**Kick-off: heavy-lift six-rotor drone for hire**

A rental firm wants a battery-powered hexacopter for lifting cargo boxes, searchlights and cinema cameras. Crews change every week, handle it roughly and repair it on site. We plan for 100 a year.

**Lifting**
- Payload 30 kg; 18 kg ready to fly without it, so 48 kg at take-off.
- Full thrust at least 1.3 times the take-off weight, for gusts.
- 1620 mm across opposite rotor axes, the size class in the firm's operating approval.

**Power**
- 44.4 V from the firm's own packs: 22.2 V, 16 Ah, 190 × 62 × 76 mm, 1.875 kg each.
- Loaded hover on 6.7 kW, for 8 minutes with a fifth of the charge left.

**Payload interface**
- Four M5 threads on 150 × 260 mm underneath, for boxes up to 250 wide, 320 long and 450 mm high.
- A four-pole M12 socket giving 44.4 V at 10 A and a control signal.
- In flight nothing may stand beside or below the camera. The view must be clear within 10 s of the command.

**Hire use**
- A crew must be able to exchange a damaged arm with its motor on site, without tools, and must not be able to fit the wrong one.
- Packed for the van, no piece may exceed 900 × 750 × 950 mm.
- Landings at full load: 2.5 g, with a quarter of that force sideways.
- It works outdoors and must survive light rain in flight.

**Cost**
Works cost below €9,000 without packs, with tooling spread over three years' output.

**Means**
We have a general light-engineering shop with welding, machining, sheet metal, paint and a test bench. Our usual subcontractors cover castings, composites, springs, plastics, rubber, profiles, printing and electronics.

The designer's answer:

**1. Loads to design for**

At 48 kg each rotor carries 78 N in hover. My parts list with leads comes to an estimated 20.9 kg, not 18, so I check everything at 50.9 kg: 83 N a rotor. A 2.5 g landing puts 624 N up and 156 N outward on each of two skids.

**2. The largest rotors that 1620 mm allows**

Neighbouring axes are 810 mm apart. Propellers of 762 mm leave 48 mm between discs. The next size, 813 mm, would overlap; 711 mm would need about 7% more induced power.

- Direct-drive outrunners of 120 rpm/V give 0.08 N·m an ampere. Hover takes 2.87 N·m against 3 rated. Peak thrust of 128 N takes 4.4 N·m against 5, or 55 A from an 80 A controller.
- The blades fold for packing. At 4,400 rpm each pulls 0.05 kg × 0.16 m × (461 rad/s)² = 1.7 kN. A Ø6 shoulder screw, held in yoke and cap, takes that in double shear at 30 MPa.

**3. Four packs**

Two packs in series hold 0.71 kWh. Even with 3.75 kg less to lift, they hover for only about 5 minutes with a fifth left. Two such pairs in parallel give 9.6 minutes at an estimated 7.1 kW, for 7.5 kg. They stand on a folded tray above the frame, under a lid that opens by two hooks.

**4. Arms that plug in**

Hinged arms would stay with the aircraft, but a broken one would ground it. I make each arm a separate unit.

- A Ø47.85 spigot slides 71 mm into a socket, and two toggle hooks hold it. A blind-mate connector carries power and signal.
- A guide pin enters 18 mm before home, ahead of the connector at 13.4 mm. It sits at one angle for clockwise rotors and another for anticlockwise ones, so a wrong arm stops early.
- Inside the arm a 45 × 43 carbon tube takes the load: 128 N × 0.49 m = 63 N·m, or 42 MPa.

**5. A metal ring inside thin skins**

A laminated carbon body and arms would be lighter, but eight hand-laid mouldings an aircraft do not suit the cost aim. A plastic shell cannot carry the arms, since nylon is some 25 times less stiff than aluminium. So plastic skins mainly shape the outside and keep weather off.

- Six extruded aluminium nodes stand between a deck and a top ring, with a bonded 0.8 mm web in each bay.
- Each node holds a socket at two walls about 52 mm apart. The arm's 80 N·m there becomes 1.5 to 1.7 kN a wall.
- Aluminium feet pass through the shell's floor, so no plastic lies in the main bolted joints.

**6. Legs that lock without loading their screw**

Fixed legs would stand beside the camera, so both legs swing 75° outward to level. The landing puts 624 × 0.129 + 156 × 0.522 = 162 N·m on each pivot. If the drive screw held that through the fork, it would see about 6.7 kN, or 330 MPa in an M6 thread.

- Instead the nut swings a fork until the leg's heel meets its stop, then runs on about 7 mm over a lock face parallel to the screw. Outward loads pass through the nut's flats into two side plates, inward loads through the heel.
- The flats press on the plates with 4.4 kN over 17 mm², or 260 MPa. 6061 yields at 276, so the plates are 7075, at 503. The bronze nut bears the same pressure and its pins bend too; its temper must still be chosen to suit.
- Lifting the leg's weight needs at most 1.2 N·m, without the rotors' downwash. A 150:1 gearmotor gives 120 N at the nut on a lever of at least 15 mm: 1.8 N·m. A thrust ball bearing takes the pull.
- Unloaded, the nut runs at 3.6 mm/s. Over 23 of its 29.8 mm it lifts the leg with 50 N on average, against 270 N at stall, so the stroke takes 6.8 / 3.6 + 23 / (3.6 × (1 − 50 / 270)) = 9.7 s. Hall switches stop it at both ends.
- The leg tube sees 148 N·m at its clamp: 340 MPa in 25 × 23 mm. Aluminium 6061 would yield, so it is carbon, whose strength at the clamp the supplier must still confirm.

**7. Payload below, leads inside**

Four bearers put the M5 threads 574 mm above the ground, between the leg units, which are 284 mm apart at the top.

A distribution board behind the packs has an 80 A fuse for each arm and a separate fused payload outlet. Power pairs run inside the spars, and a rubber grommet closes each spar at the motor end. A loop in the pod lets the speed controller come out still plugged in. Compass modules stand on masts away from the power leads.

**Making**

- *Body shell:* PA6, rotomoulded at 1.5 mm. This makes a hollow body with six stubs in one piece from a cheap tool; it asks for an even wall and 50 mm blends. Openings are routed.
- *Lid and arm skins:* PC, thermoformed and blow-moulded at 0.9 mm. The arm's root is the mould's neck.
- *Nodes and motor seats:* 6063 extrusions, 600 of each a year. Screw ports and web grooves come with the section.
- *Deck, ring, webs, belly plate, bearers, covers and small plates:* laser-cut 6061. The tray is folded 5052. Side plates are cut, then milled.
- *Sockets, spigots and screw parts:* turned.
- *Hub yokes, leg housings, knuckles and leg tees:* milled; a slitting saw opens the tees.
- *Masts and motor bungs:* PA12 printed from powder; 200 to 300 a year do not pay for moulds.
- *Collars:* moulded PBT-GF30, 1,200 a year. Grommets and skid caps are moulded EPDM.
- *Distribution and limit boards:* FR4, etched and soldered by the electronics subcontractor. Gaskets are cut from foam sheet.
- *Bought:* motors, controllers, blades, carbon tubes, gearmotors, flight electronics, connectors, hooks and fasteners.

**Assembly and service**

1. Build the ring frame with its modules on the bench.
2. Lower it through the shell's 412 mm hatch onto the belly plate; bolt from below.
3. Bond the sockets through the stubs into the nodes and peg each with a screw.
4. Screw on the leg units from below, then clamp in legs and skids.
5. Fit compass modules and distribution board.
6. Build the arms, plug them in and hook them.
7. Fit tray, packs, lid and propellers.

On site an arm comes off by two hooks. In the workshop a leg unit comes off by four M4 screws and two plugs.

**Check against the brief**

- *Payload 30 kg:* carried, but hover uses 96% of rated motor torque, so climbing draws on the peak rating. Motor temperature to be tested.
- *Mass 18 kg:* missed, about 20.9 kg. This is the price of avoiding laminated carbon. The deeper bearers, thicker leg and skid tubes and stronger gearmotors asked for below add to it. Will the firm accept that, or pay for a laminated body and arms, with glass fibre over the aerials and satellite modules, once it is worked out whether they save 2.9 kg and these additions?
- *Thrust 1.3:* met, 6 × 128 N × cos 6° / 499 N = 1.53.
- *1620 mm:* met, 2 × 810 mm at the hubs.
- *Hover on 6.7 kW:* missed by estimate, about 7.1 kW at 50.9 kg. At 48 kg it would be 7.1 × (48 / 50.9)^1.5 = 6.5 kW, so this hangs on the same answer. That leaves only 0.2 kW on an estimate, so it must also be measured.
- *8 minutes:* 9.6 calculated; to be tested.
- *Payload interface and room:* met; M5 threads on 150 × 260 mm, a four-pole M12 outlet rated 12 A, and room 284 mm wide, 360 long to the status lamp, 574 high, or 479 on the deeper bearers asked for below.
- *Clear view in 10 s:* missed beside the payload's top 82 mm, where the raised legs and their housings stand; 0.175 mm of play in the fork, 18.8 mm from the pivot, lets the skids sag another 525 × 0.175 / 18.8 = 5 mm. Below that it is clear in a calculated 9.7 s, which leaves only 0.3 s, so it must be tested at full payload voltage and with a low pack. Downwash on the legs and the weight of the thicker tubes asked for below aren't in that sum, and 7 N more at the nut on average would use up the 0.3 s. So 10 s isn't shown: both must be worked out and a stronger, faster gearmotor chosen to suit. The M5 threads must hang 95 mm lower, on deeper bearers whose mass and stiffness have to be worked out; 574 − 95 = 479 mm leaves 29 mm under a 450 mm box, and it must be checked that the legs give less than that in a 2.5 g landing. The model below still lacks these bearers and must not be released without them.
- *Arm exchange:* met; no tools, and keyed by rotor direction. Red arms to mark the nose would not be keyed by colour, so a swapped one could mislead the pilot. All six are therefore white, and the shell's front is painted red.
- *Packed size:* met; the body on its legs is 774 × 636 × 838 mm, an arm with its blades folded back about 660 mm long.
- *Landing at 2.5 g:* to be tested. The legs have no dampers, so the flight controller must keep the sink rate below about 0.5 m/s. A landing on the skid ends would bring printed tees near their limit, and a broken one can tip the aircraft with its rotors turning. So the tees are aluminium, which yields at 276 MPa where printed PA12 breaks at about 48; the pair weighs 0.13 kg more. The test must include landings on the skid ends. There 624 N × 0.27 m = 168 N·m puts about 1,000 MPa into the 16 × 14 mm skid tube, too much to trust to stock carbon, and the leg tube sees more than its 340 MPa. Both need thicker walls, to be sized before release.
- *Light rain:* to be tested; gasket, grommets and pod drains serve it.
- *Cost:* not costed; parts, work and tooling over 300 aircraft must be priced before release. Plastic skins, sheet and extruded frame parts and stock carbon tube serve it.
- *Vibration:* the arms' lowest modes are estimated at 23 to 26 Hz, below the 57 Hz rotor speed in hover. The run-up through them is to be tested.

design.py (build123d, millimetres) builds the pieces and their assembly, and ends with product, the parts list, where each made piece names the folder of its shop programs. Its other words: bodies: what moves as one, the first standing still; joins: how the copies of a body hold; joints: a tree, each at 0 in the pose drawn; stops: copies that meet at the end of a range; couples: gears, screws, belts and cables; followers: pushed along until they touch; cables: drawn only; order: each copy with the way it comes from, and how far; show: about six seconds of the product at work; pushed: stays until it is moved on; carries: the load of its use; yearly: how many are made in a year; spec: the ratings, loads, sizes and flows of such a product; drives: what moves each axis; tools: tool points with their payload; balances: it walks, flies, swims or balances. Part 1 of 4:

FILE: design.py
"""Heavy-lift hexacopter: a ring frame in a shell body, six plug-in arms, folding propellers and two retracting T-legs."""

import functools
import math

from build123d import *


# Rotor ring. The arms rise from root to pod, and the rotors lean in with them.
WHEELBASE, PROP_D, ARMS, DIHEDRAL = 1620, 762, 6, 6
HUB_HEIGHT, HUB_Z, ARM_LENGTH = 810, 85, 500
PROP_ANGLES = (94, -22, 30, 87, -18, 15)
SIN, COS = math.sin(math.radians(DIHEDRAL)), math.cos(math.radians(DIHEDRAL))

BODY_HEIGHT, BELLY_Z, SEAM_Z, DOME_Z = 671, -88, 83, 167
ROOT_R = WHEELBASE / 2 + HUB_Z * SIN - ARM_LENGTH * COS
ROOT_Z = HUB_HEIGHT - HUB_Z * COS - ARM_LENGTH * SIN - BODY_HEIGHT
FLANK = [(212, BELLY_Z), (253, -59), (272, 0), (250, 57), (224, SEAM_Z + 3)]
FLANK_WAYS = ((1, 0.1), (-1, 1))
CROWN = [(230, 80), (200, 107), (167, 129), (125, 148), (67, 162), (0, DOME_Z)]
CROWN_WAYS = ((-1, 1), (-1, 0))
LID_D, STUB_BLEND, STUB_LENGTH = 447.2, 50, 110
SHELL_WALL, LID_WALL, GLUE_GAP = 1.5, 0.9, 0.2
LIP_R, LIP_TOP_R, LIP_H, HATCH_R = 217, 211, 8, 206
LID_GASKET_R, LID_GASKET_T, LID_GAP = (217.5, 224.5), 4, 2.8  # the foam is squeezed most near the two hooks; the lip behind it keeps rain out
FLOOR_Z = BELLY_Z + SHELL_WALL

# Frame: six nodes between deck and top ring, with a web in each bay, make a closed ring that carries arms, legs, packs and payload
PORT_R, PORT_Y, PORT_D, PORT_THREAD = (150, 195), 23.5, 8, 14
NODE_R, NODE_W, NODE_WALLS = (PORT_R[0] - PORT_D / 2, PORT_R[1] + PORT_D / 2), 2 * PORT_Y + PORT_D, (1.6, 1.3)
NODE_TOP, NODE_HOLE_Z, NODE_HOLE_D, FOOT_D, FOOT_H = 21, -44, 30, 10, 3
DECK_Z, DECK_T, RING_T = BELLY_Z + FOOT_H, 1.5, 1.5
DECK_TOP, RING_TOP, NODE_MID = DECK_Z + DECK_T, NODE_TOP + RING_T, sum(PORT_R) / 2
NODE_MOUTH_Z = ROOT_Z - (ROOT_R - NODE_R[1]) * SIN / COS
WEB_R, WEB_LENGTH, WEB_T, WEB_HOLE_D, TENON, GROOVE_W, GROOVE_DEPTH, GROOVE_LIP = 163, 122, 0.8, 52, 30, 1.2, 3.6, 1.3
RING_EDGES, DECK_EDGES, DECK_NOSE, SPOKE_W, PAD_RIM, PAD_WINDOW = (138, 178), (124, 170), 104, 9, 1.5, (32, 36)

ROOT_D, NECK_D, NECK_X, POD_BLEND = 72, 52, 410, 14
TAPER = (ROOT_D - NECK_D) / 2 / NECK_X
POD_D, POD_FACE_D, POD_HALF, POD_EDGE = 134, 114, 36, 4
ARM_WALL, RECESS_D, RECESS_FLOOR_D, RECESS_DEPTH, POD_MOUTH_D, POD_VENT_D = 0.9, 105, 100, 7.1, 88, 80
RECESS_EDGE, RECESS_CORNER, DRAIN_X, DRAIN_D = 2.5, 1.5, -54.5, 3
SPAR_D, SPAR_BORE, SPAR_END = 45, 43, -21  # the end lies short of the motor's axis
POWER_LEAD_D, SIGNAL_LEAD_D = 4.5, 2.5  # 12 AWG silicone wire and a three-core lead
GROMMET_T, GROMMET_LENGTH, GROMMET_SQUEEZE, GROMMET_GRIP = 1.5, 7, 0.3, 0.4  # on the skirt's radius and on a lead's diameter
GROMMET_WAYS = [((7, -4), POWER_LEAD_D), ((-7, -4), POWER_LEAD_D), ((0, 7), SIGNAL_LEAD_D)]
SEAT_X, SEAT_RING_END, SEAT_T, SEAT_BORE, SEAT_WALL, SEAT_SKIRT = (-46, 22), -19, 2.8, 45.4, 1.5, 15
SEAT_CORNER = 6  # the skirts run into the webs with a radius, since the rotor shakes them twice a turn
SEAT_TOP, SEAT_W = POD_HALF - ARM_WALL - GLUE_GAP, SEAT_BORE + 2 * SEAT_WALL
SPACER_Y, SPACER_LENGTH = 19, 48
COVER_D, COVER_T, COVER_SLOTS = 97, 0.8, [(22.5, 64), (28.5, 56), (34.5, 42)]
ESC_SIZE, ESC_X, FIN_SIZE, FIN_PITCH, FIN_BANKS = (36, 72, 13), 1, (30, 1.6, 6.5), 4, [(-29, 3), (0, 7), (29, 3)]
ESC_SOCKETS, PHASE_Y, PLUG_DEPTH = [((-8, 29), 6), ((-8, -29), 6), ((10, 29), 4)], (-8, 0, 8), 4

# Arm root, along the arm from its seam
ROOT_GAP, ROOT_GASKET_BORE, ROOT_GASKET_T = 1.3, 67, 2
SOCKET_D, SOCKET_BORE, SOCKET_WAIST_BORE, SOCKET_END, SOCKET_STEP, SOCKET_CONE = 49.6, 48, 47, -182, -131, 3  # turned from tube 50 x 47
TAIL_D, TAIL_BORE, TAIL_NOSE, SEAT_PLAY = 49.2, 47.6, 0.4, 0.2  # the tail passes the node's outer wall freely; the play takes anodising and glue
SPIGOT_D, SPIGOT_WAIST, SPIGOT_BORE, SPIGOT_END, SPIGOT_BAND, SPIGOT_LAND, SHOULDER_END = 47.85, 46.85, 45.2, -72, -66, -13, 10
COLLAR_D, COLLAR_WALL, COLLAR_LENGTH, COLLAR_RIB, COLLAR_DRAFT = 66.6, 1.6, 14, (32.5, 24), 0.6
NOTCH_W, KEY_DEPTH, KEY_R = 5, 1.5, 24.1
GUIDE_PIN, GUIDE_PILOT, GUIDE_SEAT, GUIDE_R, GUIDE_RISES = (4, 32), 3.5, 4.03, 29.3, (20, 40)  # the pin enters 18 before home, the connector 13.4
GUIDE_SLOT, GUIDE_SLOT_DEPTH = (5.2, 4.25), 6  # its length lies along the radius, so the pin only clocks the arm and the spigot alone centres it
CONNECTOR_WINDOW, CONNECTOR_SCREW_X, POLE_X, MATED, NOSE_LENGTH, CONNECTOR_PLATE_T, FLOAT = (22.4, 10.4), 16.5, 6, 21.4, 14.4, 3, 0.4
PLATE_BAR, PLATE_HOOP = 16, 3
SOCKET_PANEL, DOWEL, DOWEL_HOLE, LOCK_SLOT = SPIGOT_END - MATED, (2, 4), 2.05, (4.1, 0.5)
SOCKET_LEDGE, SPAR_START = SOCKET_PANEL - CONNECTOR_PLATE_T, SPIGOT_END + CONNECTOR_PLATE_T
LOCK_Z = (PORT_R[0] - ROOT_R + (TAIL_D + TAIL_BORE) / 4 * SIN) / COS

# Toggle hooks, measured from the seam that they close
HOOK_SCREWS, HOOK_BASE_T, HOOK_BAR, HOOK_WIRE = (12, 18.5), 0.8, (-5.8, 3.4), 1.6
HOOK_PIVOT, HOOK_CRANK = (5.5, 4.2), 17.5  # the loop's ends lie below the pivot: past centre
KEEPER_SCREWS, KEEPER_T = tuple(-x - 2 * ROOT_GAP for x in HOOK_SCREWS), 1
BACKING_SIZE, BACKING_FLOAT = (15, 9, 3), 0.8  # bonded in its skin, it butts on the collar's stop, free across and along the radius until the epoxy sets

# Motor: four M4 on a 40 circle and a 25 pilot below, four M3 on a 23 circle and a 10 pilot on top
MOTOR_D, MOTOR_CAN_H, MOTOR_H, MOTOR_BOSS_D = 88, 32.5, 40, 34
MOTOR_PCD, MOTOR_PILOT_D, MOTOR_FOOT_D, VENT_R, PROP_PCD, PROP_PILOT_D = 40, 25, 48, 33, 23, 10
STATOR_D, STATOR_BORE, STATOR_Z, STATOR_H, SLOTS, POLES, SHAFT_D, BEARING_Z = 81, 58, 8, 20, 36, 42, 12, (2, 24)

# Propeller: two carbon blades on shoulder screws
HUB_LENGTH, HUB_W, HUB_GAP, HUB_CAP_T = 90, 24, 9, 3
HUB_FOOT = HUB_Z - POD_HALF - MOTOR_H
BLADE_PIVOT, BLADE_ROOT_T, BLADE_ROOT_LENGTH, BLADE_BOLT_D, BLADE_BOLT_LENGTH = 33, 8, 32, 6, 16
HUB_POCKET, HUB_POCKET_X = (15, 6), 14  # under the cap
FOLD, HUB_STOP = (-76, 104), 12.1  # the yoke's skewed face stops the flank of the blade's root at both ends
# Radius; y of the leading and the trailing edge; their heights; thickness; thickness of the edges
BLADE = [(40, 10, -10, 0, 0, 7, 3), (51, 12, -13, 0.4, -1.6, 6.8, 2.2), (63, 16, -26, 3, -9.5, 6, 1.4), (77, 19.5, -37, 5.4, -17, 5, 0.8),
         (95, 22, -41.5, 5.9, -19.5, 4.4, 0.6), (120, 23.6, -42.4, 4.8, -18, 4.2, 0.6), (155, 23.6, -40.4, 3.1, -15.2, 3.9, 0.6), (200, 21.8, -35.8, 1.1, -12.2, 3.5, 0.6),
         (250, 18.7, -30.2, -0.8, -9.9, 3, 0.6), (300, 14.6, -24.4, -2.8, -8.6, 2.4, 0.6), (340, 10.6, -19.6, -4.4, -8, 1.9, 0.6), (365, 6.4, -15.6, -5.5, -7.9, 1.5, 0.6),
         (PROP_D / 2, 0, -11, -6.5, -7.7, 1.1, 0.6)]
FOIL = [(0, 0), (0.06, 0.5), (0.16, 0.85), (0.32, 1), (0.55, 0.8), (0.8, 0.4), (1, 0)]  # share of the chord, share of the thickness

PLATE_SIZE, PLATE_T, PLATE_CORNER = (448, 346), 0.8, 42
PLATE_WINDOW, PLATE_RIM = 200, 13
BEARER_W, BEARER_T = 14, 8  # four M5 on 150 x 260 take the cargo box or gimbal, between the legs and below all else
TRAY_SIZE, TRAY_T, TRAY_WINDOW, TRAY_POST_AT, TRAY_POST = (290, 202, 18), 1, 46, (137, 72), (7.1, 8)
TRAY_Z = NODE_TOP + TRAY_POST[1]
PACK_SIZE, PAIR_X, TRAY_PAD = (62, 190, 76), 64, (252, 5, 20)  # 6S 16 Ah packs, strapped in pairs between foam pads
PACK_X = [pair + side * PACK_SIZE[0] / 2 for pair in (-PAIR_X, PAIR_X) for side in (-1, 1)]
STRAP_Y, STRAP_W, STRAP_T = 50, 20, 1.2

# Modules lie on the deck close to the webs; pucks stand on the top ring, at the end of the packs that has no leads
MASTS, MAST_D, MAST_H, MAST_SCREW_X = [(0, -170), (87, -150), (-87, -150)], 16, 58, 11
CONTROLLER_SIZE, CONTROLLER_Y, IMU_SIZE, IMU_AT, PMU_SIZE = (42, 64, 19.5), -125, (26.5, 34, 20), (120, 69), (34, 51, 13.5)
RECEIVER_SIZE, DRIVER_SIZE, MODULE_R, PORT_Z = (26, 44, 14), (30, 50, 12), 143, 5.5
LAMP_SIZE, LAMP_AT, LAMP_HOLE, OUTLET_AT, OUTLET_D = (27, 27, 8), (0, 194), 5, (36, 193), 12
PUCK_D, PUCK_H, AERIAL_SIZE, AERIAL_R, AERIAL_ANGLES = 61, 13, (9, 40, 0.8), 199, (102, 270)

# Distribution board: face up behind the packs, with the arms' sockets hanging inside the ring
BOARD_SIZE, BOARD_Y, BOARD_T, BOARD_CORNER, BOARD_POST = (180, 84), 148, 2.4, 16, (4.2, 12)
BOARD_SCREWS, BOARD_Z = [(74, 142), (-74, 142), (58, 172), (-58, 172), (0, 172)], NODE_TOP + BOARD_POST[1]
PACK_SOCKETS, PACK_POLE_X, PACK_PIN_D = [((k - 1.5) * 30, 156) for k in range(4)], 7, 7
PACK_SOCKET_SIZE, PACK_MATED = (27, 14, 14), 34
ARM_PAD_X, ARM_PAD_Y, ARM_PAD_PITCH, ARM_PIN_D, ARM_JACK_H = (42.5, 8.5, -8.5, -42.5, -25.5, 25.5), 119, 11, 4.6, 16
AUX_PADS, AUX_PAD_PITCH, AUX_JACK_H = [(-57, 113), (65, 113), (57, 113)], 5, 11  # power module, leg driver, payload

# Retract unit, measured from the leg's pivot, x outboard. The trunnion swings the fork down onto its heel, then runs on over the fork's lock face
PIVOT_X, PIVOT_HEIGHT, LEG_SPLAY, LEG_FOLD = 245, 522, 15, 75
SCREW_Z, FORK_DOWN, LEAD_D, LEAD_PITCH, LEAD_THREAD = 15, 38, 6, 1, (-20, 25.5)
NUT_DOWN, NUT_UP = 18.5, round(SCREW_Z * math.tan(math.radians(FORK_DOWN - LEG_FOLD)), 1)
OVERRUN, LOCK_PLAY = 1, 0.25  # the limit sensors stop the trunnion a full turn short of its groove's ends
MOUNT_TOP = BODY_HEIGHT + BELLY_Z - PLATE_T - PIVOT_HEIGHT
MOUNT_W, MOUNT_PAD_W, MOUNT_PAD_T, MOUNT_BOTTOM, MOUNT_IN, MOUNT_OUT, MOUNT_LEDGE = 28, 56, 8, 1, -71, -22, 27.5
MOUNT_BOLTS, MOUNT_UNDER = [(r - PIVOT_X, y) for r in PORT_R for y in (PORT_Y, -PORT_Y)], MOUNT_TOP - MOUNT_PAD_T
MOUNT_EDGE = [(MOUNT_IN, MOUNT_BOTTOM), (MOUNT_OUT, MOUNT_BOTTOM), (MOUNT_OUT, MOUNT_LEDGE), (-38, MOUNT_LEDGE), (-42, MOUNT_TOP), (-103, MOUNT_TOP), (-103, MOUNT_UNDER), (MOUNT_IN, 31)]
MOUNT_WINDOW, MOUNT_WEB, MOUNT_CORNER = [(-57, 26), (-45.5, 26), (-47, 51.5), (-94.5, 51.5)], 2.5, 5.5
PAD_NOTCH, PAD_CHORD, CHEEK_POCKET_AT, CHEEK_POCKET = 29, 4, (-45, 12.5), (19, 17, 5)
GEARMOTOR_SIZE, GEARMOTOR_FACE, POCKET, POCKET_CORNER = (12, 10, 24), -41, (10.2, 12.2), (3.7, 4.7)  # N20 frame, on edge
POCKET_FLOOR, POCKET_MOUTH = GEARMOTOR_FACE + 0.5, GEARMOTOR_FACE - GEARMOTOR_SIZE[2] - 0.2  # the motor floats, so the screw's bearings take all thrust
BUNG_BORE, BUNG_SCREW_X, BUNG_DIMPLE, WIRE_X, WIRE_BORE, WIRE_HOLE, WIRE_SLEEVE = 17, -68, SCREW_Z - 7.5, -66.6, 4.2, 8, 44
THRUST_FACE, THRUST_BORE, THRUST_WASHER_T, HEAD_D, HEAD_LENGTH, HEAD_SCREW_X = -38, 12.2, 1, 10, 7.3, -33
HEAD_X, SHANK_D = THRUST_FACE + THRUST_WASHER_T, LEAD_D - 0.04
BEARING_D, BEARING_RINGS, BUSH_LENGTH, FLANGE_D, FLANGE_T, FLANGE_SCREW = 12, (3.2, 1.3), 3, 24, 2, 9  # F6-12M thrust bearing
SIDE_T, SIDE_IN, SIDE_TOP, SIDE_NOSE, SIDE_SCREWS, SIDE_HOLE = 5, -67, 26, (17, 12), [(-60, 18), (-29, 19), (-60, 8.5)], 4.1  # the nose reaches out round the end of the groove
SIDE_DOWEL, SIDE_DOWEL_AT, SIDE_DOWEL_IN = (5, 8), (-27, 11), 5  # it locates the plate and takes its shear
TIE_AT, TIE_EAR_R, TIE_ARM, TIE_THROAT, TIE_LENGTH = (-12, 44), 12.5, (-35, 20, 16), 4, 32
PIN_D, PIN_BUSH_D, PIN_BUSH_LENGTH, TRUNNION_D, TRUNNION_PIN_D, TRUNNION_FLATS, GUIDE_DEPTH = 10, 12, 8, 14, 9.95, 7.95, 3
PIN_END, PIN_BUSH_PRESS = MOUNT_W / 2 + SIDE_T - 0.05, 0.04  # in a reamed H7 hole
FORK_SLOT, GUIDE_W, TRUNNION_END = TRUNNION_PIN_D + 0.35, TRUNNION_FLATS + 0.1, MOUNT_W / 2 + GUIDE_DEPTH - 0.2
FORK_W, FORK_GAP, FORK_FLOOR, FORK_TIP, FORK_PRONG = MOUNT_W - 0.4, 11, -19, 21, 3.5
LOCK_FACE, LOCK_END, LOCK_LUG, HEEL = SCREW_Z - TRUNNION_FLATS / 2 - LOCK_PLAY, 23, 7, (-25.5, -14)
LEG_OFFSET, CLAMP_D, CLAMP_TOP, CLAMP_END, LEG_TOP = -7, 29, -21, -57, -25
EAR_W, EAR_REACH, EAR_SCREW_Y, EAR_SCREWS, SLIT_W, SLIT_END = 13, 24.5, -20.3, (-34, -50), 2.5, -27

# Limit board: on the retract body's ledge, with a Hall switch over each end of the stroke of the trunnion's magnet
MAGNET, MAGNET_POCKET, HALL_LEAD = (3, 5), (3.1, 2), 3.2  # a switch trips at 18 mT, 3.2 before the magnet is under it
HALL_X = (NUT_UP - HALL_LEAD, NUT_DOWN + HALL_LEAD)
LIMIT_X, LIMIT_W, LIMIT_T, LIMIT_CORNER, LIMIT_SCREWS = (-30.5, -21, 25), (26, 9), 1.6, 1.5, [(-26.5, 9), (-26.5, -9)]
LIMIT_LEAD_X, LIMIT_LEAD_Y, LIMIT_LEAD_Z, LIMIT_SLEEVE = -48, 10, 31.5, 16

# Leg and skid
LEG_D, LEG_LENGTH, SKID_D, SKID_LENGTH, TUBE_WALL = 25, 525, 16, 620, 1
TEE_D, TEE_H, TEE_FLOOR, TEE_SLEEVE_D, TEE_LENGTH = 31, 46, 10, 22, 72
TEE_WEB, TEE_BLEND = 18, 4  # the web runs up to the socket's mouth and blends into its wall
TEE_SCREWS, TEE_WASHER = [(y, z) for y in (19.5, -19.5) for z in (16, 36)], (9, 3.2, 0.8)
CROSS_Z, CROSS_HOLE, CROSS_BOSS, CROSS_WASHER = 27, 4.1, (11, 32), (9, 4.3, 0.8)
CAP_D, CAP_LENGTH = 26, 44
CAP_BORE, CAP_DEPTH = 15.4, 36  # stretched over the skid

# Metric threads: pitch, clearance hole and hexagon
PITCH, CLEAR, FLATS = {3: 0.5, 4: 0.7, 5: 0.8}, {3: 3.4, 4: 4.5, 5: 5.5}, {3: 5.5, 4: 7, 5: 8}
LEAD_IN, SUNK_D = 0.5, 9  # the countersink takes ISO 10642 M4

BODY = Pos(0, 0, BODY_HEIGHT)
ROOT = Location((ROOT_R, 0, ROOT_Z), (0, -DIHEDRAL, 0))
ALONG = Rot(0, 90, 0)  # lays a round piece's z along x
ACROSS = [Rot(90, 0, 0), Rot(-90, 0, 0)]  # lay it toward either end of y
FLIP = Rot(180, 0, 0)
BOTTOM = (Align.CENTER, Align.CENTER, Align.MIN)
TOP = (Align.CENTER, Align.CENTER, Align.MAX)


def corners(x, y):
    return [(x, y), (-x, y), (-x, -y), (x, -y)]


def on_circle(d):
    return corners(*[d / 2 * math.sqrt(0.5)] * 2)


def turned(*points):
    """A round solid about z through (radius, z) points."""
    with BuildPart() as part:
        with BuildSketch(Plane.XZ):
            with BuildLine():
                Polyline(*points, close=True)
            make_face()
        revolve(axis=Axis.Z)
    return part.part


def ring(outer, bore, length):
    with BuildPart() as part:
        with BuildSketch():
            Circle(outer / 2)
            Circle(bore / 2, mode=Mode.SUBTRACT)
        extrude(amount=length)
    return part.part


def tapped(d, thread, drilled):
    """The room of a blind tapped hole, from z = 0 down."""
    core = (d - PITCH[d]) / 2
    return turned((0, 0), (d / 2, 0), (d / 2, -thread), (core, -thread), (core, -drilled), (0, -drilled - 0.6 * core))


def reamed(d, depth):
    """The room of a blind reamed hole over a flat drill, from z = 0 down."""
    return turned((0, 0), (d / 2, 0), (d / 2, -depth), (d / 2 - 0.1, -depth), (d / 2 - 0.1, -depth - 0.5), (0, -depth - 0.5))


def lead_in(d):
    """The chamfer at the mouth of a bore that goes from z = 0 down."""
    return turned((0, 0), (d / 2 + LEAD_IN, 0), (d / 2 - LEAD_IN, -2 * LEAD_IN), (0, -2 * LEAD_IN))


def inward(points, ways, wall):
    """The points of an outline, moved in by a wall."""
    curve = Edge.make_spline([Vector(*p) for p in points], [Vector(*w) for w in ways])
    return [tuple(Vector(*p) + curve.tangent_at(Vector(*p)).rotate(Axis.Z, 90) * wall)[:2] for p in points]


def seat(points, ways, z, run):
    """A place on the body's outline, run down the slope from height z: x downhill, z outward."""
    curve = Edge.make_spline([Vector(r, 0, h) for r, h in points], [Vector(u, 0, v) for u, v in ways])
    spot = curve.param_at_point(curve.find_intersection_points(Axis((0, 0, z), (1, 0, 0)))[0]) - run / curve.length
    down = -curve.tangent_at(spot)
    return Location(Plane(curve @ spot, x_dir=down, z_dir=down.cross(Vector(0, 1, 0)))) * Pos(-run, 0, 0)


def keeper_under(hook, place):
    """Slides a keeper's place until the hook's bar lies in it."""
    return place * Pos((place.inverse() * hook * Pos(HOOK_BAR[0], 0, HOOK_BAR[1])).position.X - HOOK_BAR[0], 0, 0)


ARM_HOOK = Pos(0, 0, ROOT_D / 2) * Rot(0, math.degrees(math.atan(TAPER)), 0)
ARM_KEEPER = keeper_under(ARM_HOOK, Pos(0, 0, ROOT_D / 2))
LID_HOOK = seat(FLANK, FLANK_WAYS, SEAM_Z + 1, sum(HOOK_SCREWS) / 2)
LID_KEEPER = keeper_under(LID_HOOK, seat(CROWN, CROWN_WAYS, SEAM_Z + 1, sum(KEEPER_SCREWS) / 2))
HALF_TURNS = [Rot(0, 0, 0), Rot(0, 0, 180)]
OVER_UNDER = [Rot(0, 0, 0), FLIP]
RAYS = [Rot(0, 0, k * 360 / ARMS) for k in range(ARMS)]
BAYS = [ray * Rot(0, 0, 180 / ARMS) for ray in RAYS]
STUBS = [ray * ROOT for ray in RAYS]
ARM_HOOK_HOLES = [side * ARM_HOOK * Pos(x, 0, 0) for side in OVER_UNDER for x in HOOK_SCREWS]
ARM_KEEPER_HOLES = [side * ARM_KEEPER * Pos(x, 0, 0) for side in OVER_UNDER for x in KEEPER_SCREWS]
LID_HOOK_HOLES = [side * LID_HOOK * Pos(x, 0, 0) for side in HALF_TURNS for x in HOOK_SCREWS]
LID_KEEPER_HOLES = [side * LID_KEEPER * Pos(x, 0, 0) for side in HALF_TURNS for x in KEEPER_SCREWS]
PORTS = [(r, y) for r in PORT_R for y in (PORT_Y, -PORT_Y)]
FRAME_BOLTS = [tuple((ray * Pos(*port)).position)[:2] for ray in RAYS for port in PORTS]
WIRE_WAYS = [(side * (PIVOT_X + WIRE_X), side * y) for side in (1, -1) for y in (0, LIMIT_LEAD_Y)]
BELLY_HOLES = [*((p, FOOT_D + 1) for p in FRAME_BOLTS), *((p, WIRE_HOLE) for p in WIRE_WAYS), (LAMP_AT, LAMP_HOLE), (OUTLET_AT, OUTLET_D + 0.5)]


# ---------------------------------------------------------------- body


@functools.cache
def saucer(wall=0.0):
    flank = inward(FLANK, FLANK_WAYS, wall)
    flank[0] = (flank[0][0], BELLY_Z + wall)
    with BuildPart() as part:
        with BuildSketch(Plane.XZ.rotated((0, 0, 180 / ARMS))):
            with BuildLine():
                Spline(*flank, tangents=FLANK_WAYS)
                Polyline(flank[-1], (0, flank[-1][1]), (0, flank[0][1]), flank[0])
            make_face()
        revolve(axis=Axis.Z)
    return part.part


@functools.cache
def hull(wall=0.0, past=0.0):
    """The body's outer shape, or with a wall its room; the stubs run on by past."""
    ledge, top = SEAM_Z - wall, SEAM_Z + LIP_H - wall
    with BuildPart() as part:
        add(saucer(wall))
        with BuildSketch(*[Plane(stub * Rot(90, 0, 0) * Location(Plane.YZ)).offset(past - ROOT_GAP) for stub in STUBS]):
            Circle(ROOT_D / 2 - wall)
        extrude(amount=-STUB_LENGTH - past)
        fillet([e for e in part.edges().filter_by(GeomType.BSPLINE) if e.bounding_box().size.Z < 1.2 * ROOT_D], STUB_BLEND + wall)
        split(bisect_by=Plane.XY.offset(ledge), keep=Keep.BOTTOM)
        add(turned((0, ledge), (LIP_R - wall / 2, ledge), (LIP_TOP_R - wall / 2, top), (0, top)))
    return part.part


def openings(holes):
    """Round holes, each a place and a diameter."""
    with BuildSketch() as sketch:
        for at, d in holes:
            with Locations(at):
                Circle(d / 2)
    return sketch.sketch


def make_body_shell():
    with BuildPart() as part:
        add(hull())
        add(hull(SHELL_WALL, 2), mode=Mode.SUBTRACT)
        with BuildSketch(Plane.XY.offset(SEAM_Z)):
            Circle(HATCH_R)
        with BuildSketch(Plane.XY.offset(BELLY_Z - 1)):
            add(openings(BELLY_HOLES))
        extrude(amount=2 * LIP_H, mode=Mode.SUBTRACT)
        with Locations(*LID_HOOK_HOLES, *[stub * hole for stub in STUBS for hole in ARM_KEEPER_HOLES]):
            Cylinder(CLEAR[3] / 2, 8, mode=Mode.SUBTRACT)
    return part.part


@functools.cache
def dome(wall=0.0):
    crown = inward(CROWN, CROWN_WAYS, wall)
    apex = (0, DOME_Z - wall)
    with BuildPart() as part:
        with BuildSketch(Plane.XZ.rotated((0, 0, 90))):
            with BuildLine():
                Spline(*crown[:-1], apex, tangents=CROWN_WAYS)
                Polyline(apex, (0, crown[0][1]), crown[0])
            make_face()
        revolve(axis=Axis.Z)
    return part.part


def make_lid():
    with BuildPart() as part:
        add(dome())
        add(dome(LID_WALL), mode=Mode.SUBTRACT)
        with Locations((0, 0, SEAM_Z + LID_GAP)):
            Cylinder(LID_D / 2, DOME_Z, align=BOTTOM, mode=Mode.INTERSECT)
        with Locations(*LID_KEEPER_HOLES):
            Cylinder(CLEAR[3] / 2, 8, rotation=(0, 0, 90), mode=Mode.SUBTRACT)
    return part.part


def make_lid_gasket():
    return ring(2 * LID_GASKET_R[1], 2 * LID_GASKET_R[0], LID_GASKET_T)


def make_hook_backing():
    with BuildPart() as part:
        with BuildSketch():
            RectangleRounded(*BACKING_SIZE[:2], 1)
            with GridLocations(HOOK_SCREWS[1] - HOOK_SCREWS[0], 0, 2, 1):
                Circle(1.5, mode=Mode.SUBTRACT)
        extrude(amount=BACKING_SIZE[2])
    return part.part


def connector_cutout(r, play):
    """The connector's window and screws, in a bar across a plate of radius r; nothing can gather in the openings beside it."""
    with BuildSketch() as sketch:
        Circle(r - PLATE_HOOP)
        Rectangle(2 * r, PLATE_BAR, mode=Mode.SUBTRACT)
        fillet([v for v in sketch.vertices() if abs(abs(v.Y) - PLATE_BAR / 2) < 0.01], 1.5)
        RectangleRounded(CONNECTOR_WINDOW[0] + 2 * play, CONNECTOR_WINDOW[1] + 2 * play, 2)
        with GridLocations(2 * CONNECTOR_SCREW_X, 0, 2, 1):
            Circle(1.5)
    return sketch.sketch


def notch(z, run, floor, width=NOTCH_W):
    """A round-ended slot in the top of a sleeve, which is its -x side: from the centre of its end at z it runs out along the axis."""
    with BuildPart() as part:
        with BuildSketch(Plane.YZ.offset(-floor)):
            with Locations((0, z + run / 2)):
                SlotCenterToCenter(abs(run), width, rotation=90)
        extrude(amount=floor - SOCKET_D / 2 - 1)
    return part.part


def make_socket():
    """Bonded through a node and pegged by the lock screw, it reaches out into the stub. A cone leads each of its two turned seats into the node."""
    r, bore, waist, tail, mouth, shank = SOCKET_D / 2, SOCKET_BORE / 2, SOCKET_WAIST_BORE / 2, TAIL_D / 2, -ROOT_GAP, SOCKET_STEP - SOCKET_CONE
    with BuildPart() as part:
        add(turned((TAIL_BORE / 2, SOCKET_END), (tail - TAIL_NOSE, SOCKET_END), (tail, SOCKET_END + 2), (tail, shank), (r, SOCKET_STEP), (r, mouth), (bore + 0.3, mouth), (bore, mouth - 1),
                   (bore, SOCKET_LEDGE), (waist, SOCKET_LEDGE), (waist, SOCKET_STEP), (TAIL_BORE / 2, shank)))
        add(notch(mouth - KEY_DEPTH, NOTCH_W, waist - 1), mode=Mode.SUBTRACT)
        add(notch(LOCK_Z - LOCK_SLOT[1] / 2, LOCK_SLOT[1], waist - 1, LOCK_SLOT[0]), mode=Mode.SUBTRACT)
        with Locations(Pos(0, 0, SOCKET_LEDGE + CONNECTOR_PLATE_T / 2) * ALONG):
            Cylinder(DOWEL_HOLE / 2, SOCKET_D, align=TOP, mode=Mode.SUBTRACT)
    return part.part


def make_socket_plate():
    """Lies on the socket's ledge, clocked by the dowel."""
    with BuildPart() as part:
        with BuildSketch():
            Circle(SOCKET_BORE / 2 - 0.05)
            add(connector_cutout(SOCKET_BORE / 2, 0), mode=Mode.SUBTRACT)
            with Locations((-SOCKET_D / 2, 0)):
                Rectangle(2 * DOWEL[1] + 0.4, DOWEL[0] + 0.1, mode=Mode.SUBTRACT)
        extrude(amount=CONNECTOR_PLATE_T)
    return part.part


def guides(rise):
    """The places of the pin's seat and of the slot, x along the radius. Both lie above the axis, so no arm goes in upside down; the rise tells the two hands of rotor apart."""
    return [Rot(0, 0, side * (90 + rise)) * Pos(GUIDE_R, 0) for side in (1, -1)]


def guide_slot():
    """From its chamfered mouth at z = 0."""
    with BuildPart() as part:
        with BuildSketch(Plane.XY.offset(GUIDE_SLOT_DEPTH)):
            SlotOverall(*GUIDE_SLOT)
        extrude(amount=-GUIDE_SLOT_DEPTH, taper=-COLLAR_DRAFT)
        with BuildSketch():
            SlotOverall(*[size + 2 * LEAD_IN for size in GUIDE_SLOT])
        extrude(amount=2 * LEAD_IN, taper=45)
    return part.part


def guide_pilot():
    """The moulded hole that the pin's seat is drilled from."""
    with BuildPart() as part:
        Cone(GUIDE_PILOT / 2, GUIDE_PILOT / 2 - COLLAR_LENGTH * math.tan(math.radians(COLLAR_DRAFT)), COLLAR_LENGTH, align=BOTTOM)
    return part.part


def collar_moulding(rise):
    """One is keyed and bonded to each side of an arm's seam, from z = 0 away from it, and stands clear of the skin. The arm's holds the guide pin; the stub's, turned over, offers it the slot."""
    bore, (rib_r, rib_length), (pin, slot) = (SOCKET_D + SEAT_PLAY) / 2, COLLAR_RIB, guides(rise)
    stop, ribs = sum(HOOK_SCREWS) / 2 + ROOT_GAP - BACKING_SIZE[0] / 2 - 0.1, BACKING_SIZE[1] + 2 * BACKING_FLOAT + COLLAR_WALL
    with BuildPart() as part:
        Cylinder(COLLAR_D / 2, COLLAR_WALL, align=BOTTOM)
        with BuildSketch():
            Circle(bore + COLLAR_WALL + 0.1)
        extrude(amount=COLLAR_LENGTH, taper=COLLAR_DRAFT)
        with BuildSketch(), Locations(pin):
            Circle(GUIDE_PIN[0] / 2 + COLLAR_WALL + 0.2)
        extrude(amount=COLLAR_LENGTH, taper=COLLAR_DRAFT)
        with BuildSketch(), Locations(slot):
            Circle(COLLAR_D / 2 - GUIDE_R - 0.1)
        extrude(amount=GUIDE_SLOT_DEPTH, taper=COLLAR_DRAFT)
        with BuildSketch(), GridLocations(0, ribs, 1, 2):
            Rectangle(2 * rib_r, COLLAR_WALL)
        extrude(amount=rib_length, taper=COLLAR_DRAFT)
        with BuildSketch():
            Circle(COLLAR_D / 2 - 0.05)
            Circle(COLLAR_D / 2 - COLLAR_WALL - 0.3, mode=Mode.SUBTRACT)
            Rectangle(COLLAR_D, ribs, mode=Mode.INTERSECT)
        extrude(amount=stop, taper=COLLAR_DRAFT)
        Cone(bore, bore + rib_length * math.tan(math.radians(COLLAR_DRAFT)), rib_length, align=BOTTOM, mode=Mode.SUBTRACT)
        with BuildSketch(Plane.YZ.offset(-KEY_R)):
            with Locations((0, KEY_DEPTH)):
                Circle(NOTCH_W / 2 - 0.05)
                Rectangle(NOTCH_W - 0.1, NOTCH_W, align=(Align.CENTER, Align.MAX))
            split(bisect_by=Plane.XZ, keep=Keep.BOTTOM)
        extrude(amount=KEY_R - bore - 0.5)
        with Locations(slot):
            add(guide_slot(), mode=Mode.SUBTRACT)
        with Locations(pin):
            add(guide_pilot(), mode=Mode.SUBTRACT)
    return part.part


def reamed_collar(rise):
    """The pin's seat is reamed in a jig, square to the face and true to bore and key."""
    with BuildPart() as part:
        add(collar_moulding(rise))
        with Locations(guides(rise)[0]):
            Cylinder(GUIDE_SEAT / 2, COLLAR_LENGTH, align=BOTTOM, mode=Mode.SUBTRACT)
    return part.part


def make_collar():
    return reamed_collar(GUIDE_RISES[0])


def make_collar_cw():
    return reamed_collar(GUIDE_RISES[1])


def node_section():
    """The extrusion: a box with a screw port in each corner, one more for the lock screw, and a groove for each web."""
    length, ports = NODE_R[1] - NODE_R[0], [*PORTS, (PORT_R[0], 0)]
    grooves = [Rot(0, 0, side * 180 / ARMS) * Pos(WEB_R, side * (GROOVE_DEPTH - WEB_LENGTH / 2 - GLUE_GAP)) * Rot(0, 0, -side * 90) for side in (1, -1)]
    with BuildSketch() as section:
        with Locations(*grooves):
            Rectangle(GROOVE_DEPTH + 2.6, GROOVE_W + 2 * GROOVE_LIP, align=(Align.MIN, Align.CENTER))
            Rectangle(GROOVE_DEPTH, GROOVE_W, align=(Align.MIN, Align.CENTER), mode=Mode.SUBTRACT)
        with Locations((NODE_MID, 0)):
            RectangleRounded(length, NODE_W, PORT_D / 2)
            RectangleRounded(length - 2 * NODE_WALLS[0], NODE_W - 2 * NODE_WALLS[1], PORT_D / 2, mode=Mode.SUBTRACT)
        with Locations(*ports):
            Circle(PORT_D / 2 - 0.05)
            Circle((4 - PITCH[4]) / 2, mode=Mode.SUBTRACT)
    return section.sketch


def make_node():
    """About the body's axis, on the ray of the first arm."""
    with BuildPart() as part:
        with BuildSketch(Plane.XY.offset(DECK_TOP)):
            add(node_section())
        extrude(amount=NODE_TOP - DECK_TOP)
        for z, d, depth in ((0, SOCKET_D + SEAT_PLAY, ROOT_R - NODE_MID), (0, TAIL_D + SEAT_PLAY, ROOT_R), (NODE_HOLE_Z, NODE_HOLE_D, ROOT_R)):
            with Locations(ROOT * Pos(0, 0, z) * ALONG):
                Cylinder(d / 2, depth, align=TOP, mode=Mode.SUBTRACT)
        with Locations(Pos(NODE_R[1], 0, NODE_MOUTH_Z) * ALONG):
            add(lead_in(SOCKET_D + SEAT_PLAY), mode=Mode.SUBTRACT)
        with Locations(*[(*port, z) for port in PORTS for z in (DECK_TOP, NODE_TOP)], (PORT_R[0], 0, NODE_TOP)):
            Cylinder(2, 2 * PORT_THREAD, mode=Mode.SUBTRACT)
    return part.part


def make_web():
    """Bonded into the grooves of two nodes, with a tenon in the deck and one in the top ring."""
    height = NODE_TOP - DECK_TOP
    with BuildPart() as part:
        with BuildSketch():
            Rectangle(WEB_LENGTH, height)
            Rectangle(TENON, height + DECK_T + RING_T - 0.2)
            Circle(WEB_HOLE_D / 2, mode=Mode.SUBTRACT)
        extrude(amount=WEB_T)
    return part.part


def frame_plan(edge):
    """The outline of deck and top ring: a hexagon with a pad for each node."""
    with BuildSketch() as plan:
        RegularPolygon(edge, ARMS, major_radius=False)
        with PolarLocations(NODE_MID, ARMS):
            RectangleRounded(NODE_R[1] - NODE_R[0] + 2 * PAD_RIM, NODE_W + 2 * PAD_RIM, PORT_D / 2 + PAD_RIM)
        fillet([v for v in plan.vertices() if edge < math.hypot(v.X, v.Y) < NODE_R[1] - 4], 3)
    return plan.sketch


def frame_holes():
    with BuildSketch() as holes:
        with Locations(*FRAME_BOLTS):
            Circle(CLEAR[4] / 2)
        with PolarLocations(WEB_R, ARMS, start_angle=180 / ARMS):
            Rectangle(GROOVE_W, TENON + 0.3)
    return holes.sketch


def make_deck():
    """The frame's floor: its spokes keep the ring round, its rim carries the modules."""
    with BuildPart() as part:
        with BuildSketch(mode=Mode.PRIVATE) as windows:
            for k, bay in enumerate(BAYS):
                depth = (DECK_NOSE if k == 4 else DECK_EDGES[0]) - SPOKE_W
                half = depth * math.tan(math.pi / ARMS)
                with Locations(bay * Pos(SPOKE_W, 0)):
                    Polygon((0, 0), (depth, -half), (depth, half), align=None)
            fillet(windows.vertices(), 6)
        with BuildSketch():
            add(frame_plan(DECK_EDGES[1]))
            add(windows.sketch, mode=Mode.SUBTRACT)
            add(frame_holes(), mode=Mode.SUBTRACT)
            with PolarLocations(NODE_MID, ARMS):
                RectangleRounded(*PAD_WINDOW, 8, mode=Mode.SUBTRACT)
        extrude(amount=DECK_T)
    return part.part


def make_top_ring():
    """Open for the hand, and wide enough to stay round when the legs push two nodes together."""
    with BuildPart() as part:
        with BuildSketch():
            add(frame_plan(RING_EDGES[1]))
            Circle(RING_EDGES[0], mode=Mode.SUBTRACT)
            add(frame_holes(), mode=Mode.SUBTRACT)
            with PolarLocations(PORT_R[0], ARMS):
                Circle(CLEAR[4] / 2, mode=Mode.SUBTRACT)
            with PolarLocations(NODE_MID + 3, 2):
                RectangleRounded(*PAD_WINDOW, 8, mode=Mode.SUBTRACT)
            add(openings([*((p, TRAY_POST[0]) for p in corners(*TRAY_POST_AT)), *((p, BOARD_POST[0]) for p in BOARD_SCREWS),
                          *(((x + side * MAST_SCREW_X, y), CLEAR[3]) for x, y in MASTS for side in (1, -1))]), mode=Mode.SUBTRACT)
        extrude(amount=RING_T)
    return part.part


def make_belly_plate():
    """Lies under the shell's floor, on the frame's feet."""
    with BuildPart() as part:
        with BuildSketch():
            RectangleRounded(*PLATE_SIZE, PLATE_CORNER)
            with BuildSketch(mode=Mode.SUBTRACT):
                Circle(PLATE_WINDOW)
                Rectangle(PLATE_SIZE[0], PLATE_SIZE[1] - 2 * PLATE_RIM, mode=Mode.INTERSECT)
            with PolarLocations(NODE_MID, ARMS):
                RectangleRounded(PORT_R[1] - PORT_R[0] + BEARER_W, 2 * PORT_Y + BEARER_W, BEARER_W / 2)
                RectangleRounded(*PAD_WINDOW, 8, mode=Mode.SUBTRACT)
            with Locations(*FRAME_BOLTS):
                Circle(CLEAR[4] / 2, mode=Mode.SUBTRACT)
        extrude(amount=PLATE_T)
    return part.part


def make_bearer():
    """Bolted across a node's inner ports, it takes one M5 of the payload; its free face lies at z = 0."""
    with BuildPart() as part:
        with BuildSketch():
            SlotCenterToCenter(2 * PORT_Y, BEARER_W, rotation=90)
            add(openings([((0, 0), 5), ((0, PORT_Y), CLEAR[4]), ((0, -PORT_Y), CLEAR[4])]), mode=Mode.SUBTRACT)
        extrude(amount=BEARER_T)
        with GridLocations(0, 2 * PORT_Y, 1, 2):
            Cone(SUNK_D / 2, 0, SUNK_D / 2, align=BOTTOM, mode=Mode.SUBTRACT)
    return part.part


def channel(size, t):
    """A folded channel along x, open upward, bent at a radius of one thickness."""
    length, width, height = size
    with BuildPart() as part:
        with BuildSketch(Plane.YZ) as section:
            Rectangle(width, height, align=(Align.CENTER, Align.MIN))
            fillet(section.vertices().group_by(Axis.Y)[0], 2 * t)
            with Locations((0, t)):
                RectangleRounded(width - 2 * t, 2 * height, t, align=(Align.CENTER, Align.MIN), mode=Mode.SUBTRACT)
        extrude(amount=length / 2, both=True)
    return part.part


def tray_holes():
    """Round windows leave the floor stiff in shear."""
    with BuildSketch() as sketch:
        with Locations(*[(x, 0) for x in PACK_X]), GridLocations(0, TRAY_WINDOW + 11, 1, 3):
            Circle(TRAY_WINDOW / 2)
        with Locations(*corners(PAIR_X + PACK_SIZE[0] + STRAP_T / 2, STRAP_Y)):
            SlotOverall(STRAP_W + 4, 3, rotation=90)
        with GridLocations(0, 2 * STRAP_Y, 1, 2):
            RectangleRounded(2 * (PAIR_X - PACK_SIZE[0]) + 2, STRAP_W + 4, 1.5)
        with Locations(*corners(*TRAY_POST_AT)):
            Circle(CLEAR[4] / 2)
    return sketch.sketch


def make_battery_tray():
    with BuildPart() as part:
        add(channel(TRAY_SIZE, TRAY_T))
        extrude(tray_holes(), amount=TRAY_T, mode=Mode.SUBTRACT)
    return part.part


def make_puck_mast():
    """Lifts a satellite and compass puck under the dome, away from the power leads."""
    with BuildPart() as part:
        with BuildSketch():
            SlotCenterToCenter(2 * MAST_SCREW_X, 9)
        extrude(amount=11)
        add(turned((0, 0), (MAST_D / 2, 0), (MAST_D / 2, MAST_H - 10), (12, MAST_H - 2), (18, MAST_H - 2), (18, MAST_H), (0, MAST_H)))
        Cylinder(MAST_D / 2 - 2, MAST_H, align=BOTTOM, mode=Mode.SUBTRACT)
        with GridLocations(2 * MAST_SCREW_X, 0, 2, 1):
            Cylinder(1.15, 11, align=BOTTOM, mode=Mode.SUBTRACT)
    return part.part


def make_distribution_board():
    """About the body's axis."""
    with BuildPart() as part:
        with BuildSketch():
            with Locations((0, BOARD_Y)):
                RectangleRounded(*BOARD_SIZE, BOARD_CORNER)
            with Locations(*BOARD_SCREWS):
                Circle(1.6, mode=Mode.SUBTRACT)
            with Locations(*PACK_SOCKETS), GridLocations(2 * PACK_POLE_X, 0, 2, 1):
                Circle(PACK_PIN_D / 2 + 0.1, mode=Mode.SUBTRACT)
            with Locations(*[(x, ARM_PAD_Y) for x in ARM_PAD_X]), GridLocations(0, ARM_PAD_PITCH, 1, 2):
                Circle(ARM_PIN_D / 2, mode=Mode.SUBTRACT)
        extrude(amount=BOARD_T)
    return part.part


# ---------------------------------------------------------------- arm


@functools.cache
def arm_body(wall=0.0, past=0.0):
    """The arm's outer shape along x, or with a wall its room; the root runs on by past."""
    r, half, swell = POD_D / 2 - wall, POD_HALF - wall, (POD_D - POD_FACE_D) / 2
    arc = (swell**2 + POD_HALF**2) / (2 * swell) - wall
    face = r - arc + math.sqrt(arc**2 - half**2)
    mouth, floor, end = RECESS_D / 2 + 0.7 * wall, RECESS_FLOOR_D / 2 + 0.7 * wall, ARM_LENGTH - 55
    with BuildPart() as part:
        with BuildSketch(Plane.XZ.shift_origin((ARM_LENGTH, 0, 0))) as barrel:
            with BuildLine():
                ThreePointArc((face, -half), (r, 0), (face, half))
                Polyline((face, half), (0, half), (0, RECESS_DEPTH - half), (floor, RECESS_DEPTH - half), (mouth, -half), (face, -half))
            make_face()
            fillet(barrel.vertices().group_by(Axis.X)[-1], POD_EDGE - wall)
            fillet(barrel.vertices().sort_by_distance((mouth, -half, 0))[0], RECESS_EDGE - wall)
            fillet(barrel.vertices().sort_by_distance((floor, RECESS_DEPTH - half, 0))[0], RECESS_CORNER + wall)
        revolve(axis=Axis((ARM_LENGTH, 0, 0), (0, 0, 1)))
        with BuildSketch():
            Polygon((-past, 0), (end, 0), (end, ROOT_D / 2 - wall - TAPER * end), (-past, ROOT_D / 2 - wall + TAPER * past), align=None)
        revolve(axis=Axis.X)
        fillet(part.edges().filter_by(GeomType.BSPLINE), POD_BLEND + wall)
    return part.part


def make_arm():
    with BuildPart() as part:
        add(arm_body())
        add(arm_body(ARM_WALL, 2), mode=Mode.SUBTRACT)
        with BuildSketch(Plane.XY.shift_origin((ARM_LENGTH, 0, 0))):
            Circle(POD_MOUTH_D / 2)
        extrude(amount=-POD_HALF, mode=Mode.SUBTRACT)
        with BuildSketch(Plane.XY.shift_origin((ARM_LENGTH, 0, 0))):
            Circle(POD_VENT_D / 2)
        extrude(amount=POD_HALF, mode=Mode.SUBTRACT)
        with Locations((ARM_LENGTH + DRAIN_X, 0, 0)):
            Cylinder(DRAIN_D / 2, POD_HALF, align=TOP, mode=Mode.SUBTRACT)
        with Locations(*ARM_HOOK_HOLES):
            Cylinder(CLEAR[3] / 2, 8, mode=Mode.SUBTRACT)
    return part.part


def make_spar():
    return ring(SPAR_D, SPAR_BORE, ARM_LENGTH + SPAR_END - SPAR_START)


def make_spar_grommet():
    """Shuts the spar against rain from the pod, covers its sawn edge and grips each lead in a sleeve; z runs from the spar's end toward the root."""
    r, skirt = SPAR_D / 2 - 0.1, SPAR_BORE / 2 + GROMMET_SQUEEZE
    with BuildPart() as part:
        add(turned((0, -GROMMET_T), (r, -GROMMET_T), (r, 0), (skirt, 0), (skirt, GROMMET_LENGTH - 2), (skirt - 0.8, GROMMET_LENGTH), (skirt - GROMMET_T, GROMMET_LENGTH), (skirt - GROMMET_T - 0.3, 0), (0, 0)))
        for (y, z), d in GROMMET_WAYS:
            with Locations((z, y)):
                Cone(d / 2 + GROMMET_T, d / 2 + GROMMET_T - 0.3, GROMMET_LENGTH - 1, align=BOTTOM)
                Cylinder((d - GROMMET_GRIP) / 2, 2 * GROMMET_LENGTH, mode=Mode.SUBTRACT)
    return part.part


def make_spigot():
    """Bonded over the spar's root. It bears on a short band and a land; the waist between them lets it start askew."""
    plug, waist, bore, shoulder = SPIGOT_D / 2, SPIGOT_WAIST / 2, SPIGOT_BORE / 2, SOCKET_D / 2
    with BuildPart() as part:
        add(turned((bore, SPIGOT_END), (plug - 0.7, SPIGOT_END), (plug, SPIGOT_END + 3), (plug, SPIGOT_BAND), (waist, SPIGOT_BAND + 3), (waist, SPIGOT_LAND - 3),
                   (plug, SPIGOT_LAND), (plug, -ROOT_GAP), (shoulder, -ROOT_GAP), (shoulder, SHOULDER_END), (bore, SHOULDER_END)))
        add(notch(KEY_DEPTH - ROOT_GAP, -NOTCH_W, KEY_R - 0.1), mode=Mode.SUBTRACT)
        add(notch(SPAR_START, -NOTCH_W, bore - 1), mode=Mode.SUBTRACT)
    return part.part

def make_plug_plate():
    """Lies on the spar's end, with its tongue in the spigot's notch; the plug floats in its window."""
    with BuildPart() as part:
        with BuildSketch():
            Circle(SPIGOT_BORE / 2 - 0.05)
            Rectangle(SPIGOT_WAIST / 2, NOTCH_W - 0.1, align=(Align.MAX, Align.CENTER))
            add(connector_cutout(SPIGOT_BORE / 2, FLOAT), mode=Mode.SUBTRACT)
        extrude(amount=CONNECTOR_PLATE_T)
    return part.part


def make_root_gasket():
    return ring(ROOT_D, ROOT_GASKET_BORE, ROOT_GASKET_T)


def seat_section():
    """The extrusion: a ring for the spar, and two webs up to the motor's table."""
    with BuildSketch() as section:
        Rectangle(SEAT_W, SEAT_TOP, align=(Align.CENTER, Align.MIN))
        Rectangle(SEAT_BORE, SEAT_TOP - SEAT_T, align=(Align.CENTER, Align.MIN), mode=Mode.SUBTRACT)
        Circle(SEAT_W / 2)
        fillet([v for v in section.vertices() if v.Y > 1], 1.2)
        Circle(SEAT_BORE / 2, mode=Mode.SUBTRACT)
    return section.sketch


def make_motor_seat():
    """Bonded to the spar in a jig that holds its table square to the guide pin; the motor stands on it, metal to metal."""
    with BuildPart() as part:
        with BuildSketch(Plane.YZ.offset(SEAT_X[0])):
            add(seat_section())
        extrude(amount=SEAT_X[1] - SEAT_X[0])
        with BuildSketch(Plane.XZ), Locations((SEAT_RING_END, SEAT_TOP - SEAT_SKIRT)):
            RectangleRounded(2 * SEAT_W, 2 * SEAT_W, SEAT_CORNER, align=(Align.MIN, Align.MAX))
        extrude(amount=SEAT_W / 2, both=True, mode=Mode.SUBTRACT)
        with Locations((SEAT_RING_END, 0, SEAT_W / 2 + 0.5)):
            Box(SEAT_W, SEAT_BORE, SEAT_W + 1, align=(Align.MIN, Align.CENTER, Align.MAX), mode=Mode.SUBTRACT)
        with BuildSketch(Plane.XY.offset(SEAT_TOP)):
            add(openings([((0, 0), MOTOR_PILOT_D), *((p, CLEAR[4]) for p in on_circle(MOTOR_PCD)), ((0, SPACER_Y), 3), ((0, -SPACER_Y), 3)]))
        extrude(amount=-SEAT_T, mode=Mode.SUBTRACT)
    return part.part


def make_cooling_cover():
    """Closes the pod from below. The speed controller's fins stand out through it, and the motor draws its air in by the slots."""
    with BuildPart() as part:
        with BuildSketch():
            Circle(COVER_D / 2)
            for x, length in COVER_SLOTS:
                with GridLocations(2 * x, 0, 2, 1):
                    SlotOverall(length, 3.5, rotation=90, mode=Mode.SUBTRACT)
            for y, fins in FIN_BANKS:
                with Locations((ESC_X, y)):
                    RectangleRounded(FIN_SIZE[0] + 2, fins * FIN_PITCH, 1, mode=Mode.SUBTRACT)
            with GridLocations(0, 2 * SPACER_Y, 1, 2):
                Circle(CLEAR[3] / 2, mode=Mode.SUBTRACT)
        extrude(amount=COVER_T)
    return part.part


# ---------------------------------------------------------------- propeller


def hub_plan():
    with BuildSketch() as sketch:
        SlotOverall(HUB_LENGTH, HUB_W)
        Circle(PROP_PILOT_D / 2, mode=Mode.SUBTRACT)
        with Locations(*on_circle(PROP_PCD)):
            Circle(CLEAR[3] / 2, mode=Mode.SUBTRACT)
        with GridLocations(2 * BLADE_PIVOT, 0, 2, 1):
            Circle(BLADE_BOLT_D / 2, mode=Mode.SUBTRACT)
    return sketch.sketch


def blade_rooms():
    """Each ends at the face that the blade's root meets when it lags or is folded."""
    with BuildSketch() as sketch:
        with Locations(*[side * Pos(BLADE_PIVOT, 0) * Rot(0, 0, 90 + FOLD[0]) * Pos(-HUB_STOP, 0) for side in HALF_TURNS]):
            Rectangle(HUB_W + 10, 2 * HUB_W, align=(Align.MIN, Align.CENTER))
    return sketch.sketch


def hub_pockets():
    with BuildSketch() as sketch, GridLocations(2 * HUB_POCKET_X, 0, 2, 1):
        SlotOverall(*HUB_POCKET, rotation=90)
    return sketch.sketch


def make_hub_yoke():
    with BuildPart() as part:
        with BuildSketch(Plane.XY.offset(-HUB_FOOT)):
            add(hub_plan())
        extrude(amount=HUB_FOOT + HUB_GAP / 2)
        extrude(blade_rooms(), amount=HUB_GAP / 2, both=True, mode=Mode.SUBTRACT)
        extrude(hub_pockets(), amount=HUB_GAP / 2, both=True, mode=Mode.SUBTRACT)
        with Locations(Pos(0, 0, -HUB_FOOT) * FLIP):
            add(lead_in(PROP_PILOT_D), mode=Mode.SUBTRACT)
    return part.part


def make_hub_yoke_cw():
    with BuildPart() as part:
        add(make_hub_yoke())
        mirror(about=Plane.XZ, mode=Mode.REPLACE)
    return part.part


def make_hub_cap():
    with BuildPart() as part:
        extrude(hub_plan(), amount=HUB_CAP_T)
    return part.part


def camber(row, t):
    """The point of a blade section's middle line at the share t of its chord."""
    r, lead, trail, z_lead, z_trail = row[:5]
    return Vector(r - BLADE_PIVOT, lead + (trail - lead) * t, z_lead + (z_trail - z_lead) * (0.45 * t + 0.55 * t * t))


@functools.cache
def aerofoil():
    sections = []
    for row in BLADE:
        skins = [[camber(row, t) + Vector(0, 0, side * (row[6] + (row[5] - row[6]) * f) / 2) for t, f in FOIL] for side in (1, -1)]
        upper, lower = (Edge.make_spline(points, parameters=[t for t, _ in FOIL]) for points in skins)
        sections.append(Wire([upper, Edge.make_line(upper @ 1, lower @ 1), lower, Edge.make_line(lower @ 0, upper @ 0)]))
    return Solid.make_loft(sections)


def make_blade_ccw():
    with BuildPart() as part:
        add(aerofoil())
        with BuildSketch():
            with Locations(((BLADE_ROOT_LENGTH - HUB_W) / 2, 0)):
                SlotOverall(BLADE_ROOT_LENGTH, HUB_W)
        extrude(amount=BLADE_ROOT_T / 2, both=True)
        Cylinder(BLADE_BOLT_D / 2 + 0.02, BLADE_ROOT_T, mode=Mode.SUBTRACT)
    return part.part


def make_blade_cw():
    with BuildPart() as part:
        add(make_blade_ccw())
        mirror(about=Plane.XZ, mode=Mode.REPLACE)
    return part.part


def make_blade_washer():
    return ring(22, BLADE_BOLT_D + 0.2, (HUB_GAP - BLADE_ROOT_T) / 2)


# ---------------------------------------------------------------- legs


def nearest(sketch, points):
    return [sketch.vertices().sort_by_distance((x, y, 0))[0] for x, y in points]


def mount_plan():
    """The retract body, seen along the pivot."""
    with BuildSketch() as plan:
        Polygon(*MOUNT_EDGE, align=None)
        fillet(nearest(plan, [MOUNT_EDGE[3], MOUNT_EDGE[-1]]), 8.5)
    return plan.sketch


def mount_window():
    """Leaves two struts, and a web in the far cheek; it rises into the pad between the bolts."""
    with BuildSketch() as window:
        Polygon(*MOUNT_WINDOW, align=None)
        fillet(window.vertices(), MOUNT_CORNER)
        with Locations((NODE_MID - PIVOT_X, MOUNT_TOP - PAD_CHORD)):
            RectangleRounded(PAD_NOTCH - 6, 2 * MOUNT_CORNER + 2, MOUNT_CORNER, align=(Align.CENTER, Align.MAX))
    return window.sketch


def cheek_pocket():
    with BuildSketch() as pocket, Locations(CHEEK_POCKET_AT):
        RectangleRounded(*CHEEK_POCKET[:2], MOUNT_CORNER)
    return pocket.sketch
